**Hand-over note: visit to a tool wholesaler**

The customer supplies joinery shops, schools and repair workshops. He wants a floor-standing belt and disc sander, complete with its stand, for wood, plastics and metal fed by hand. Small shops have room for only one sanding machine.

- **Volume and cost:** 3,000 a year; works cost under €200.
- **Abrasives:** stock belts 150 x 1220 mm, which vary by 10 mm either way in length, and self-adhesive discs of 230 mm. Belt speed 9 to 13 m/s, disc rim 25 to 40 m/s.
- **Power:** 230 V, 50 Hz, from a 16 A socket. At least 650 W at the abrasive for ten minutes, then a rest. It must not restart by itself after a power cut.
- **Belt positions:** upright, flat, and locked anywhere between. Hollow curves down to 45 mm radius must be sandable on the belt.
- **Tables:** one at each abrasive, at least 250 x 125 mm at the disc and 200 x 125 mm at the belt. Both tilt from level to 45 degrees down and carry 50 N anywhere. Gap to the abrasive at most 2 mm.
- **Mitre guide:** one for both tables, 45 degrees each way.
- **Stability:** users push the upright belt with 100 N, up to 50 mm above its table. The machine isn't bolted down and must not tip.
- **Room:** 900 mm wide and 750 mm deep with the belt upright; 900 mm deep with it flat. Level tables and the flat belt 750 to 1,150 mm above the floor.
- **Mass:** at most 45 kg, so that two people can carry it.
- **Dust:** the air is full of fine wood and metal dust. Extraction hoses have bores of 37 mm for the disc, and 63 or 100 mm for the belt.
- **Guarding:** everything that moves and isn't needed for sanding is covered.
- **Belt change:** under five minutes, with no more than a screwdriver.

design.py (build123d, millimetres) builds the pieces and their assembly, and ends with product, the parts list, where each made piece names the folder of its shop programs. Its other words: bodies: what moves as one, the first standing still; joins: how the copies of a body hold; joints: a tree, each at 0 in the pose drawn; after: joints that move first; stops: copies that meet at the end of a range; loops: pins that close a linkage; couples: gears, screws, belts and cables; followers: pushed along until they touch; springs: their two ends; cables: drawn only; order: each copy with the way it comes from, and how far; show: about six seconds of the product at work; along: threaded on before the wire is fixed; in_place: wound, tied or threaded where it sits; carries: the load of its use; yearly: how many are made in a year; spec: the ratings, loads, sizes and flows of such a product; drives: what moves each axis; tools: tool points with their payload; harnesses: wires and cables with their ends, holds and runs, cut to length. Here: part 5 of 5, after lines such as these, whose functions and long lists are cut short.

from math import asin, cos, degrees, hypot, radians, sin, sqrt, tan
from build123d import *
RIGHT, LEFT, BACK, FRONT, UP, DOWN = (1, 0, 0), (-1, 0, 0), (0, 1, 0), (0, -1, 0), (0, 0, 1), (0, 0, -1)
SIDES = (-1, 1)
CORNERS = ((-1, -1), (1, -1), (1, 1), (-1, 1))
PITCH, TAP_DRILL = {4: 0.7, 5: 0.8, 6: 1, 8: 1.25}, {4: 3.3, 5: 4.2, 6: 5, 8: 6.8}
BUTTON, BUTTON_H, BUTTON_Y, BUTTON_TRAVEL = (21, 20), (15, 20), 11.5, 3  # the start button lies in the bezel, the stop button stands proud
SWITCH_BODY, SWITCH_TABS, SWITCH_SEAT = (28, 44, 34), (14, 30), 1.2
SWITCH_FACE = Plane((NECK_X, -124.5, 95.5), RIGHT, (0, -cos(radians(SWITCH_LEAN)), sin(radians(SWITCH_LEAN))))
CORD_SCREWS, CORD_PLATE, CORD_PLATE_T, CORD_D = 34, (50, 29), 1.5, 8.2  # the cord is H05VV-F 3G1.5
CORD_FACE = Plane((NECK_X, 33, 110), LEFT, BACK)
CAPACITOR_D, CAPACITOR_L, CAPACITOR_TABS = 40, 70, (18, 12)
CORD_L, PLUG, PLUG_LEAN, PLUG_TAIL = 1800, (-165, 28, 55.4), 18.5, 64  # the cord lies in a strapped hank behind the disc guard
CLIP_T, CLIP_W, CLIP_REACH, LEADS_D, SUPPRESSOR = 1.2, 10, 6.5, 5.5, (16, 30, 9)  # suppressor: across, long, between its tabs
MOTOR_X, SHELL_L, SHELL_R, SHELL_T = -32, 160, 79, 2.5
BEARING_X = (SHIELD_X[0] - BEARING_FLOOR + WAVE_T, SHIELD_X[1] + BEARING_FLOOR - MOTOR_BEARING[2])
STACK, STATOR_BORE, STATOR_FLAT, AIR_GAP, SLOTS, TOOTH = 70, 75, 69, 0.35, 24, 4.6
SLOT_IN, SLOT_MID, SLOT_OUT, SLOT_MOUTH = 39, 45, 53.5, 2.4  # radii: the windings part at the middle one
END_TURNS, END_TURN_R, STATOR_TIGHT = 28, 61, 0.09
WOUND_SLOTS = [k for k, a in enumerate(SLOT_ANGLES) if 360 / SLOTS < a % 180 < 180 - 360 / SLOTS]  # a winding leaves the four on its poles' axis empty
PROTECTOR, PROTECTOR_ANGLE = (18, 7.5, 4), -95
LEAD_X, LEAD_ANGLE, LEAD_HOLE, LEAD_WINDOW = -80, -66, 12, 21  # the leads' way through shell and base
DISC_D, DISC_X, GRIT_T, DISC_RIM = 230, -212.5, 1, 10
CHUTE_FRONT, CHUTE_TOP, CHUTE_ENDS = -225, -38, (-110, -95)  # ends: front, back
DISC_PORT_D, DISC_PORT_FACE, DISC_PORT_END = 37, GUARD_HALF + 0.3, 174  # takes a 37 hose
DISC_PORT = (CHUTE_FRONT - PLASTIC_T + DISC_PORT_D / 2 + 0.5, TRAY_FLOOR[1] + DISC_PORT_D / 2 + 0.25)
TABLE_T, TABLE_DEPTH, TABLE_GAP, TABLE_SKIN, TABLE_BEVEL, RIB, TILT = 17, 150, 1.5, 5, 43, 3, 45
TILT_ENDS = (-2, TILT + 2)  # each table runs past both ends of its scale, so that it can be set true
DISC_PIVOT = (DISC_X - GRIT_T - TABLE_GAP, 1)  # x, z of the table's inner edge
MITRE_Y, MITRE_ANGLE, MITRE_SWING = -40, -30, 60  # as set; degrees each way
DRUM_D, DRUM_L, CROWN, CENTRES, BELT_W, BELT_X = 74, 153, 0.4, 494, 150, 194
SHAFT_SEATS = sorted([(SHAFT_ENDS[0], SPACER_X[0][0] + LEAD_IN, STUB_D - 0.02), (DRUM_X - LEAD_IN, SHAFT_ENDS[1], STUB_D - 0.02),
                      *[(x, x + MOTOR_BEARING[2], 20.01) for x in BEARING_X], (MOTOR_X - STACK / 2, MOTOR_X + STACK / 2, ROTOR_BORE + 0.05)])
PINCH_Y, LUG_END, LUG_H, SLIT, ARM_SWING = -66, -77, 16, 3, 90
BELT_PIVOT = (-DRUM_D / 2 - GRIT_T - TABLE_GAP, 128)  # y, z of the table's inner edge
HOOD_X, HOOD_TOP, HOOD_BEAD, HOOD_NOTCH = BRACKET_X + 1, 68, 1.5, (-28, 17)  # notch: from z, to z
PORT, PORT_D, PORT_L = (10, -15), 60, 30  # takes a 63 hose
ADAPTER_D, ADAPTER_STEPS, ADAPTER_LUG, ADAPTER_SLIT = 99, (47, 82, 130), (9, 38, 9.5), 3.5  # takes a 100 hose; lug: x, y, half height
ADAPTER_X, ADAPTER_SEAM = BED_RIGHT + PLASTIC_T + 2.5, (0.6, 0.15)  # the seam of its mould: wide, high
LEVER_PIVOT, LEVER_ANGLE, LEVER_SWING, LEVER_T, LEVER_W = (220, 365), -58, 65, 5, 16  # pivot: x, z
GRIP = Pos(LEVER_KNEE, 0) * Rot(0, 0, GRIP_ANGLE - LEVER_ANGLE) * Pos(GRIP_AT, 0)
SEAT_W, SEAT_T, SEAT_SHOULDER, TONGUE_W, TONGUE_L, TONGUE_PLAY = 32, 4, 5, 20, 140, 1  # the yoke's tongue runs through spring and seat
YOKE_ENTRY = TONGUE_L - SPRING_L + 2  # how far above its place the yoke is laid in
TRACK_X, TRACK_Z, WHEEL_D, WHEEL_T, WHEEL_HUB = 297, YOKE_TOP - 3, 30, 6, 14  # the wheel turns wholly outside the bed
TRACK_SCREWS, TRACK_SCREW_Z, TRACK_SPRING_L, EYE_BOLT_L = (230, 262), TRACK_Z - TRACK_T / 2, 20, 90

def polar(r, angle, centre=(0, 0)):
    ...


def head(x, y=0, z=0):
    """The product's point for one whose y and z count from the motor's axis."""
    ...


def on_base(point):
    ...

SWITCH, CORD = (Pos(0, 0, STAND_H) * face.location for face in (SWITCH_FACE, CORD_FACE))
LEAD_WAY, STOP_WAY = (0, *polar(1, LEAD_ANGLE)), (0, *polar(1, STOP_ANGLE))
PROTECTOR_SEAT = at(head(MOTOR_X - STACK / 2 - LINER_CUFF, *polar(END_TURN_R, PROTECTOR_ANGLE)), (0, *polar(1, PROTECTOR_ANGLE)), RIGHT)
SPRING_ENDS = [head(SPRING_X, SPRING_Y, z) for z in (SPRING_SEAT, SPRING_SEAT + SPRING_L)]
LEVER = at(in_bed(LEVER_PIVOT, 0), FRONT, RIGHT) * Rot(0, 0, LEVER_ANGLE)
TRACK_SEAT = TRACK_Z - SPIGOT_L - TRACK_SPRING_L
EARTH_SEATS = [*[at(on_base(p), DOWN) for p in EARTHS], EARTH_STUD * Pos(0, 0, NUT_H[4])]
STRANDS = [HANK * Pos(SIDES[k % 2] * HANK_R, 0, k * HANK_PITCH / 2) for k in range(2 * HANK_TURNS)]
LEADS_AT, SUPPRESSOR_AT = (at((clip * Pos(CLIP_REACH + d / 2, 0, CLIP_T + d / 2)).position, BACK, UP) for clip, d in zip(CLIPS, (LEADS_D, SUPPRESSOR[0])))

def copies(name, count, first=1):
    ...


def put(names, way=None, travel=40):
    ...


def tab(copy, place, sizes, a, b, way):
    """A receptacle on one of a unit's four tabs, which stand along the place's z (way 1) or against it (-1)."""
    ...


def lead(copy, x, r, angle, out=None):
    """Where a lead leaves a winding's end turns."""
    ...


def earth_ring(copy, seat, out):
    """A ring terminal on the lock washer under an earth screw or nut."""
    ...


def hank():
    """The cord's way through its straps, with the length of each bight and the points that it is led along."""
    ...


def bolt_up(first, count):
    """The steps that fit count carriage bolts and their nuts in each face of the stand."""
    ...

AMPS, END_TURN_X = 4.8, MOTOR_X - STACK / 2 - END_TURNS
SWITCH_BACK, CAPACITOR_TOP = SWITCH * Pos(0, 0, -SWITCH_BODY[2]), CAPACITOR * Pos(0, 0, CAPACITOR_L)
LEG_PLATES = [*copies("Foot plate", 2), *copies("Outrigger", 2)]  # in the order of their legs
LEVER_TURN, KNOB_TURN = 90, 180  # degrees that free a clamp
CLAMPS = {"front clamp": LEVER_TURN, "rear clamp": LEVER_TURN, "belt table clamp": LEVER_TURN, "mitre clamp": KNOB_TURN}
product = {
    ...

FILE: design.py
    "stops": [
        *[{"joint": "disc table", "at": angle, "between": ["Front trunnion-1", "Disc table lever-1"]} for angle in TILT_ENDS],
        *[{"joint": "mitre head", "at": s * MITRE_SWING - MITRE_ANGLE, "between": ["Mitre head-1", "Mitre knob-1"]} for s in SIDES],
        {"joint": "arm", "at": 0, "between": ["Stop screw-1", "End shield-2"]},
        {"joint": "arm", "at": ARM_SWING, "between": ["Rod cap-1", "Base-1"]},
        {"joint": "belt table", "at": TILT_ENDS[0], "between": ["Stop pin-1", "Pivot bracket-1"]},
        {"joint": "belt table", "at": TILT_ENDS[1], "between": ["Belt table-1", "Pivot bracket-1"]},
        *[{"joint": "tension lever", "at": angle, "between": ["Tension lever-1", "Bed-1"]} for angle in (0, LEVER_SWING)],
    ],
    "loops": [
        {"between": ["eye bolt", "axle"], "type": "slot", "at": head(TRACK_X, 0, CENTRES), "axis": BACK, "along": RIGHT},
    ],
    "followers": [{"joint": "yoke", "between": ["Yoke-1", "Crank roller-1"], "toward": 1}],
    "couples": [
        {"follows": "idler", "drive": "spindle", "between": ["Idler drum-1", "Drive drum-1"], "belt": "Abrasive belt-1"},
        {"follows": "eye bolt", "drive": "tracking wheel", "ratio": -PITCH[8] / 360, "between": ["Eye bolt-1", "Tracking wheel-1"]},
    ],
    "springs": [
        {"copy": "Tension spring-1", "from": ["arm", SPRING_ENDS[0]], "to": ["yoke", SPRING_ENDS[1]]},
        {"copy": "Tracking spring-1", "from": ["eye bolt", head(TRACK_X, 0, TRACK_SEAT)], "to": ["tracking wheel", head(TRACK_X, 0, TRACK_SEAT + TRACK_SPRING_L)]},
    ],
    # 750 W at 2850 rpm in short-time duty, S2 15 min, as the closed motor has no fan; the peak is its breakdown torque
    "drives": [{"joint": "spindle", "by": ["Stator core-1", "Rotor core-1"], "rated": 2.5, "peak": 5.5, "speed": 2850 * 6, "brake": False}],
    "tools": [
        {"on": "Disc table-1", "at": head(DISC_PIVOT[0] - 40, 40, DISC_PIVOT[1]), "payload_kg": 5},
        {"on": "Belt table-1", "at": head(BELT_X, BELT_PIVOT[0] - 40, BELT_PIVOT[1]), "payload_kg": 5},
    ],
    "carries": [{"on": ["Disc table-1"], "newtons": 50}, {"on": ["Belt table-1"], "newtons": 50}],
    "order": [
        *[{"group": f"leg {k}", "steps": [put(f"Leg-{k}"), put(plate, DOWN)]} for k, plate in enumerate(LEG_PLATES, 1)],
        {"group": "stand", "steps": [
            put("Top side rail-1"),
            put(copies("Top front rail", 2), UP, 60),
            put("Top side rail-2", LEFT, 70),
            *[put(f"@leg {k}", (-a, -b, -1), 90) for k, (a, b) in enumerate(CORNERS, 1)],
            *bolt_up(1, 4),
            *[put(rail, DOWN, 60) for rail in (*copies("Lower front rail", 2), *copies("Lower side rail", 2))],
            *bolt_up(5, 2),
            put(copies("Foot", 4), DOWN),
            put(copies("Foot screw", 4), DOWN),
            *[{**put(nut), "path": [[0, 0, 11], [-40 * a, -40 * b, 0]]} for nut, (a, b) in zip(copies("Foot nut", 4), CORNERS)],
        ]},
        {"group": "stator", "steps": [
            put("Stator core-1"),
            put(copies("Slot liner", SLOTS), RIGHT, 80),
            put(copies("Slot separator", len(WOUND_SLOTS)), RIGHT, 80),  # separators and wedges are drawn in together with their coils
            {**put("Main winding-1"), "in_place": "wound"},
            put("Phase band-1", LEFT),
            put("Phase band-2", RIGHT),
            put(copies("Slot wedge", SLOTS), RIGHT, 110),
            {**put("Auxiliary winding-1"), "in_place": "wound"},
            put("Thermal protector-1", DOWN, 20),
        ]},
        {"group": "rotor", "steps": [
            put("Rotor core-1"),
            put("Rotor cage-1", RIGHT, 80),  # cast in place
            put("Shaft-1", RIGHT, 220),
            put(["Motor bearing inner ring-1", "Motor bearing outer ring-1"], LEFT, 70),
            put(["Motor bearing inner ring-2", "Motor bearing outer ring-2"], RIGHT, 180),
        ]},
        {"group": "motor", "steps": [
            put("Motor shell-1"),
            put("Weld nut-1", LEFT, 60),
            put("Weld nut-2", RIGHT, 60),
            put("Earth stud-1", DOWN),
            put("Earth nut-1", DOWN),
            put("@stator", RIGHT, 150),
            put("Grommet-1", LEAD_WAY, 15),
            put("@rotor", RIGHT, 270),
            put("End shield-2", RIGHT, 230),
            put("Wave washer-1", LEFT, 50),
            put("End shield-1", LEFT, 110),
            put(copies("Tie rod", 4), LEFT, 210),
            *[put(copies(name, 4, first), way) for first, way in ((1, LEFT), (5, RIGHT)) for name in ("Tie washer", "Tie nut")],
        ]},
        {"group": "idler", "steps": [
            put("Idler drum-1"),
            put("Idler cap-1", LEFT),
            put("Idler cap-2", RIGHT),
            put(["Idler bearing inner ring-1", "Idler bearing outer ring-1"], LEFT),
            put(["Idler bearing inner ring-2", "Idler bearing outer ring-2"], RIGHT),
            put("Idler axle-1", RIGHT, 190),
            put("Circlip-1", LEFT),
            put("Circlip-2", RIGHT, 50),
        ]},
        {"group": "bed", "steps": [
            put("Bed-1"),
            {"group": "brace", "steps": [put("Bed brace-1"), put(copies("Guide nut", 2), FRONT), put("Spring seat-1", BACK)]},
            put("@brace", BACK, 80),
            put(copies("Hood nut", 2), DOWN),
            {"group": "sprung yoke", "steps": [put("Yoke-1"), put("Tension spring-1", DOWN, TONGUE_L + 10)]},
            {**put("@sprung yoke"), "path": [[0, 0, YOKE_ENTRY], [0, 70, 0]]},  # a jig holds it down until both guide screws are in
            put("Crank roller-1", BACK, 50),
            {"group": "lever", "steps": [put("Tension lever-1"), put("Lever grip-1", Plane(LEVER * GRIP).x_dir)]},  # the grip is moulded in place
            put("@lever", RIGHT, 110),
            put(["Lever bush-1", "Yoke bush-1", "Crank pin-1"], BACK, 50),
            put("Lever wave washer-1", BACK),
            put(copies("Guide washer", 2), BACK),
            put(copies("Guide lock washer", 2), BACK),
            put(copies("Guide screw", 2), BACK),
            {"group": "tracking", "steps": [put("Tracking bracket-1"), put("Tracking wheel-1", UP), put("Wheel circlip-1", DOWN)]},
            put("@tracking", RIGHT, 60),
            put(copies("Bracket screw", 2), BACK),
            {**put(copies("Bracket nut", 2)), "path": [[0, -13, 0], [0, 0, 80]]},
            {"group": "hung idler", "steps": [put("@idler"), put("Eye bolt-1", RIGHT)]},
            put("@hung idler", UP, 120),
            put("Tracking spring-1", DOWN),
            {**put("Tracking lock nut-1"), "path": [[0, 0, -14], [30, 0, 0]]},
            put("Axle cap-1", LEFT),
            put("Axle cap-2", RIGHT),
        ]},
        {"group": "belt table", "steps": [put("Belt table-1"), put("Guide arc-1", DOWN), put(["Stop pin-1", "Guide pin-1"], LEFT, 20)]},
        {"group": "mitre gauge", "steps": [
            put("Mitre bar-1"),
            put("Mitre head-1", UP),
            put("Mitre pin-1", UP, 50),
            put("Mitre pointer-1", UP),
            put("Mitre pointer screw-1", UP),
            put("Mitre washer-1", UP),
            put("Mitre knob-1", UP),
        ]},
        {"group": "sander", "steps": [
            put("Base-1"),
            put("@motor", UP, 60),
            put(copies("Motor washer", 2), DOWN, 110),
            put(copies("Motor screw", 2), DOWN, 130),
            put(copies("Earth washer", 2, 2), DOWN, 110),
            put(["Earth nut-2", "Earth screw-2"], DOWN, 110),
            put(["Switch-1", "Start button-1", "Stop button-1"], SWITCH_FACE.z_dir, 50),
            put(copies("Switch screw", 2), SWITCH_FACE.z_dir),
            put("Cord plate-1", CORD_FACE.z_dir),
            put(copies("Cord plate screw", 2), CORD_FACE.z_dir),
            put("Strain relief-1", CORD_FACE.z_dir),
            put("Plug-1", LEFT, 60),  # it comes moulded on the cord
            {**put("Cord strap-1"), "in_place": "tied"},
            {"group": "capacitor", "steps": [put("Capacitor hanger-1"), put("Capacitor-1", LEFT), put("Capacitor washer-1", RIGHT), put("Capacitor nut-1", RIGHT)]},
            put("@capacitor", DOWN, 60),
            put(copies("Hanger screw", 2), DOWN, 70),
            {"group": "suppressor", "steps": [put("Suppressor clip-1"), put("Suppressor-1", BACK)]},
            put("@suppressor", DOWN, 60),
            put("Lead clip-1", DOWN, 60),
            put(copies("Clip screw", 2), DOWN, 70),
            put("Earth washer-1", DOWN, 60),
            put("Earth screw-1", DOWN, 60),
            put("Bottom plate-1", DOWN),
            put(copies("Bottom screw", 4), DOWN),
            put("Disc guard-1", LEFT, 50),
            put(copies("Guard washer", 4), LEFT, 60),
            put(copies("Guard screw", 4), LEFT, 60),
            put("Disc spacer-1", LEFT, 60),
            put("Key-1", UP, 10),
            put("Backing disc-1", LEFT, 60),
            put("Disc washer-1", LEFT),
            put("Disc lock washer-1", LEFT),
            put("Disc screw-1", LEFT),
            put("Abrasive disc-1", LEFT),
            put("Dust cover-1", LEFT, 60),
            put(copies("Cover screw", 2), LEFT, 20),
            {"group": "front trunnion", "steps": [put("Front trunnion-1"), put(copies("Table nut", 2), BACK, 25)]},
            {"group": "rear trunnion", "steps": [put("Rear trunnion-1"), put(copies("Table nut", 2, 3), FRONT, 25)]},
            put("@front trunnion", FRONT),
            put("@rear trunnion", BACK),
            *[put(f"{name}-{k}", way) for k, way in ((1, FRONT), (2, BACK)) for name in ("Trunnion washer", "Disc table lever")],
            put("Disc table-1", LEFT, 100),
            put(copies("Table screw", 4), UP),
            {"group": "collar", "steps": [put("Pivot bracket-1"), put("Pivot liner-1", LEFT)]},
            put("@collar", RIGHT, 190),  # with lithium grease on the boss and in the liner's holes
            put("Stop screw-1", STOP_WAY, 25),
            put("Pinch washer-1", DOWN),
            put(["Pinch screw-1", "Pinch lever-1"], DOWN),
            put("Support rod-1", BACK),
            put("Rod set screw-1", LEFT),
            put("Rod cap-1", BACK),
            put("Drum spacer-1", RIGHT, 170),
            put("Drum cover-1", RIGHT, 150),
            put("Key-2", UP, 10),
            put("Drive drum-1", RIGHT, 150),
            put("Drum cover-2", RIGHT),
            put("Drum washer-1", RIGHT),
            put("Drum lock washer-1", RIGHT),
            put("Drum screw-1", RIGHT),
            put("@bed", RIGHT, 190),
            put(copies("Bed washer", 4), RIGHT, 30),
            put(copies("Bed screw", 4), RIGHT, 30),
            put(copies("Jack screw", 4), LEFT, 24),
            put("Abrasive belt-1", RIGHT, 240),
            put("Dust hood-1", RIGHT, 210),
            put(copies("Hood washer", 2), RIGHT),
            put(copies("Hood screw", 2), RIGHT),
            put("Hose adapter-1", RIGHT),
            put("Adapter screw-1", DOWN),
            put("Adapter nut-1", UP, 15),
            {**put("@belt table"), "path": [[-8, 0, 0], [0, -80, 0]]},
            put("Quadrant washer-1", LEFT, 10),
            put("Belt table lever-1", LEFT, 28),
            put("Table pointer-1", LEFT, 20),
            put("Table pointer screw-1", LEFT, 20),
        ]},
        put("@stand"),
        put("@sander", UP),
        *[{**put(copy), "path": [[0, 0, 52], [0, 90 * b, 0]]} for name in ("Mounting washer", "Mounting bolt") for copy, (_, b) in zip(copies(name, 4), CORNERS)],
        put(copies("Mounting nut", 4), DOWN, 15),
        put("@mitre gauge", FRONT, 270),
    ],
    "show": [
        {"move": {"start": BUTTON_TRAVEL}, "seconds": 0.2},
        {"move": {"start": 0, "spindle": 900, "mitre slide": 70}, "seconds": 1.5, "steady": True},
        {"move": {"stop": BUTTON_TRAVEL, "spindle": 1000}, "seconds": 0.2, "steady": True},
        {"move": {"stop": 0, "mitre slide": 0, "tension lever": LEVER_SWING, "clamp handle": -LEVER_TURN, **CLAMPS}, "seconds": 0.5},
        {"move": {"tension lever": 0, "mitre head": -MITRE_ANGLE, "disc table": TILT, "belt table": TILT}, "seconds": 0.9},
        {"move": {"disc table": 0, "belt table": 0, "arm clamp": LEVER_TURN}, "seconds": 0.7},
        {"move": {"arm": ARM_SWING, **dict.fromkeys(CLAMPS, 0)}, "seconds": 1.2},
        {"move": {"arm clamp": 0, "start": BUTTON_TRAVEL}, "seconds": 0.3},
        {"move": {"start": 0, "spindle": 1700}, "seconds": 1.2, "steady": True},
    ],

    # Supply: wall socket, 230 V 50 Hz, 4.8 A, behind the socket's 16 A breaker. The cord goes to the no-volt-release switch and the base's earth screw;
    # the switch feeds the main winding directly, and the auxiliary winding through the run capacitor; both return through the thermal protector,
    # which stays open after an overload until the machine is switched off. The suppressor lies across the switch's outputs.
    # The motor's shell is earthed by a wire of its own, from a second screw in the base.
    "harnesses": [
        {"name": "Cord", "after": "Earth screw-1",
         "ends": {"plug": {"on": "Plug-1", "by": "mould", "at": on_base(PLUG), "out": FRONT},
                  "jacket": {"by": "strip", "at": tuple((CORD * Pos(0, -3, -22)).position), "along": (0, *polar(-1, 22))},
                  "L": tab("Switch-1", SWITCH_BACK, SWITCH_TABS, -1, 1, -1),
                  "N": tab("Switch-1", SWITCH_BACK, SWITCH_TABS, 1, 1, -1),
                  "earth": earth_ring("Earth screw-1", EARTH_SEATS[0], RIGHT)},
         "holds": {"grip": {"by": "Strain relief-1", "at": tuple(CORD.position), "along": tuple(-CORD_FACE.z_dir)},
                   **{f"strap {k}": {"by": "Cord strap-1", "at": tuple(place.position), "along": (0, SIDES[k % 2], 0)} for k, place in enumerate(STRANDS)}},
         "runs": [[*hank(), "grip", 22.5, "jacket"],
                  ["jacket", 89, "L"], ["jacket", 89, "N"], ["jacket", 115, on_base((-44, -2, 84)), on_base((-52, 24, 54)), "earth"]],
         "cables": [{"kind": "3x1.5 mains cable", "d": CORD_D, "from": "plug", "to": "jacket",
                     "cores": [["L", "1", "1", "brown", AMPS], ["N", "2", "2", "blue", AMPS], ["PE", "3", "3", "green-yellow", 0]]}],
         "wires": [["L", "jacket.1", "L.1", "1.5 mm2 brown", AMPS], ["N", "jacket.2", "N.1", "1.5 mm2 blue", AMPS], ["PE", "jacket.3", "earth.1", "1.5 mm2 green-yellow"]]},
        {"name": "Motor earth", "after": "Earth nut-2",
         "ends": {"shell": earth_ring("Earth nut-2", EARTH_SEATS[2], BACK), "base": earth_ring("Earth screw-2", EARTH_SEATS[1], FRONT)},
         "runs": [["shell", 110, "base"]],
         "wires": [["PE", "shell.1", "base.1", "1.5 mm2 green-yellow"]]},
        {"name": "Motor leads", "after": "Grommet-1",
         "ends": {"U1": lead("Main winding-1", END_TURN_X, SLOT_OUT, LEAD_ANGLE - 45, LEFT),
                  "U2": lead("Main winding-1", END_TURN_X, SLOT_OUT, LEAD_ANGLE + 45, LEFT),
                  "Z1": lead("Auxiliary winding-1", END_TURN_X, (SLOT_IN + SLOT_MID) / 2, LEAD_ANGLE - 10, LEFT),
                  "Z2": lead("Auxiliary winding-1", END_TURN_X, (SLOT_IN + SLOT_MID) / 2, LEAD_ANGLE + 10, LEFT),
                  **{end: {"on": "Thermal protector-1", "by": "lead", "at": tuple((PROTECTOR_SEAT * Pos(-PROTECTOR[0], 2 * s, PROTECTOR[2] / 2)).position), "out": LEFT}
                     for end, s in zip(("P1", "P2"), SIDES)},
                  **{end: tab("Suppressor-1", SUPPRESSOR_AT * Pos(0, 0, SUPPRESSOR[1] / 2), (0, SUPPRESSOR[2]), 0, s, 1) for end, s in zip(("X2", "X1"), SIDES)},
                  "T1": tab("Switch-1", SWITCH_BACK, SWITCH_TABS, 1, -1, -1),
                  "T2": tab("Switch-1", SWITCH_BACK, SWITCH_TABS, -1, -1, -1),
                  "A1": tab("Capacitor-1", CAPACITOR_TOP, CAPACITOR_TABS, -1, -1, 1),
                  "A2": tab("Capacitor-1", CAPACITOR_TOP, CAPACITOR_TABS, -1, 1, 1),
                  "B1": tab("Capacitor-1", CAPACITOR_TOP, CAPACITOR_TABS, 1, -1, 1)},
         "holds": {"gland": {"by": "Grommet-1", "at": head(LEAD_X, *polar(SHELL_R - 1, LEAD_ANGLE)), "along": LEAD_WAY},
                   "tie": {"by": "tape", "on": "Main winding-1", "at": head(END_TURN_X + 3, *polar(END_TURN_R + 3, LEAD_ANGLE)), "along": RIGHT},
                   "clip": {"by": "Lead clip-1", "at": tuple(LEADS_AT.position), "along": FRONT, "after": "Earth screw-1"}},
         "runs": [["U1", 64, "tie"], ["U2", 64, "tie"], ["Z1", 47, "tie"], ["Z2", 47, "tie"], ["P1", 52, "tie"], ["P2", 52, "tie"],
                  ["tie", 23, "gland"], {"via": ["gland", 90, on_base((-90, 2, 72)), "clip"], "cover": "sleeve"},
                  ["clip", 100, "T1"], ["clip", 85, "T2"], ["clip", 60, "A1"], ["clip", 65, "A2"], ["clip", 51, "B1"], ["T1", 85, "X1"], ["T2", 80, "X2"]],
         "wires": [["U", "T1.1", "A1.1", "1 mm2 brown", AMPS], ["U", "A2.1", "U1.1", "0.75 mm2 brown silicone", 4], ["Z", "B1.1", "Z1.1", "0.75 mm2 red silicone", 2.2],
                   ["C", "U2.1", "P1.1", "0.75 mm2 black silicone", 4], ["C", "Z2.1", "P1.1", "0.75 mm2 black silicone", 2.2], ["N", "P2.1", "T2.1", "0.75 mm2 blue silicone", AMPS],
                   ["U", "T1.1", "X1.1", "0.75 mm2 brown", 0.02], ["N", "T2.1", "X2.1", "0.75 mm2 blue", 0.02]]},
    ],
    "spec": {
        "size": [780, 740, 1410],  # with the hose adapter on
        "grams": 39000,
        "volts": 230,
        "watts": 1100,
        "mates": [
            ["Shaft-1", "keyed shaft 17", head(SHAFT_SEATS[0][1]), LEFT],
            ["Shaft-1", "shaft seat 6204", head(BEARING_X[1]), RIGHT],
            ["Backing disc-1", "keyed hub 17"],
            ["Drive drum-1", "keyed hub 17"],
            ["End shield-1", "housing seat 6204"],
            ["Idler cap-1", "housing seat 6201"],
        ],
        "work": [{"drive": "tension lever", "by": "hand", "out": "yoke", "travel": 11}],
        "loads": [
            {"on": "Bed-1", "newtons": 100, "way": BACK, "at": head(BELT_X, -DRUM_D / 2, BELT_PIVOT[1] + 40)},
            {"joint": "spindle", "newton_metres": 2.5},
            {"joint": "tension lever", "newtons": 89},
            {"joint": "arm clamp", "newton_metres": 4},
            {"on": "Backing disc-1", "newtons": 60, "way": RIGHT, "at": head(DISC_X, 70, 20)},
        ],
        "flows": [
            {"of": "air", "in": head(BELT_X, -44, HOOD_TOP - 3), "out": head(ADAPTER_X + ADAPTER_STEPS[2] - 3, *PORT)},
            {"of": "air", "in": head(CHUTE_FRONT + 5, 0, CHUTE_TOP - 3), "out": head(DISC_PORT[0], DISC_PORT_END - 3, DISC_PORT[1])},
        ],
    },
}
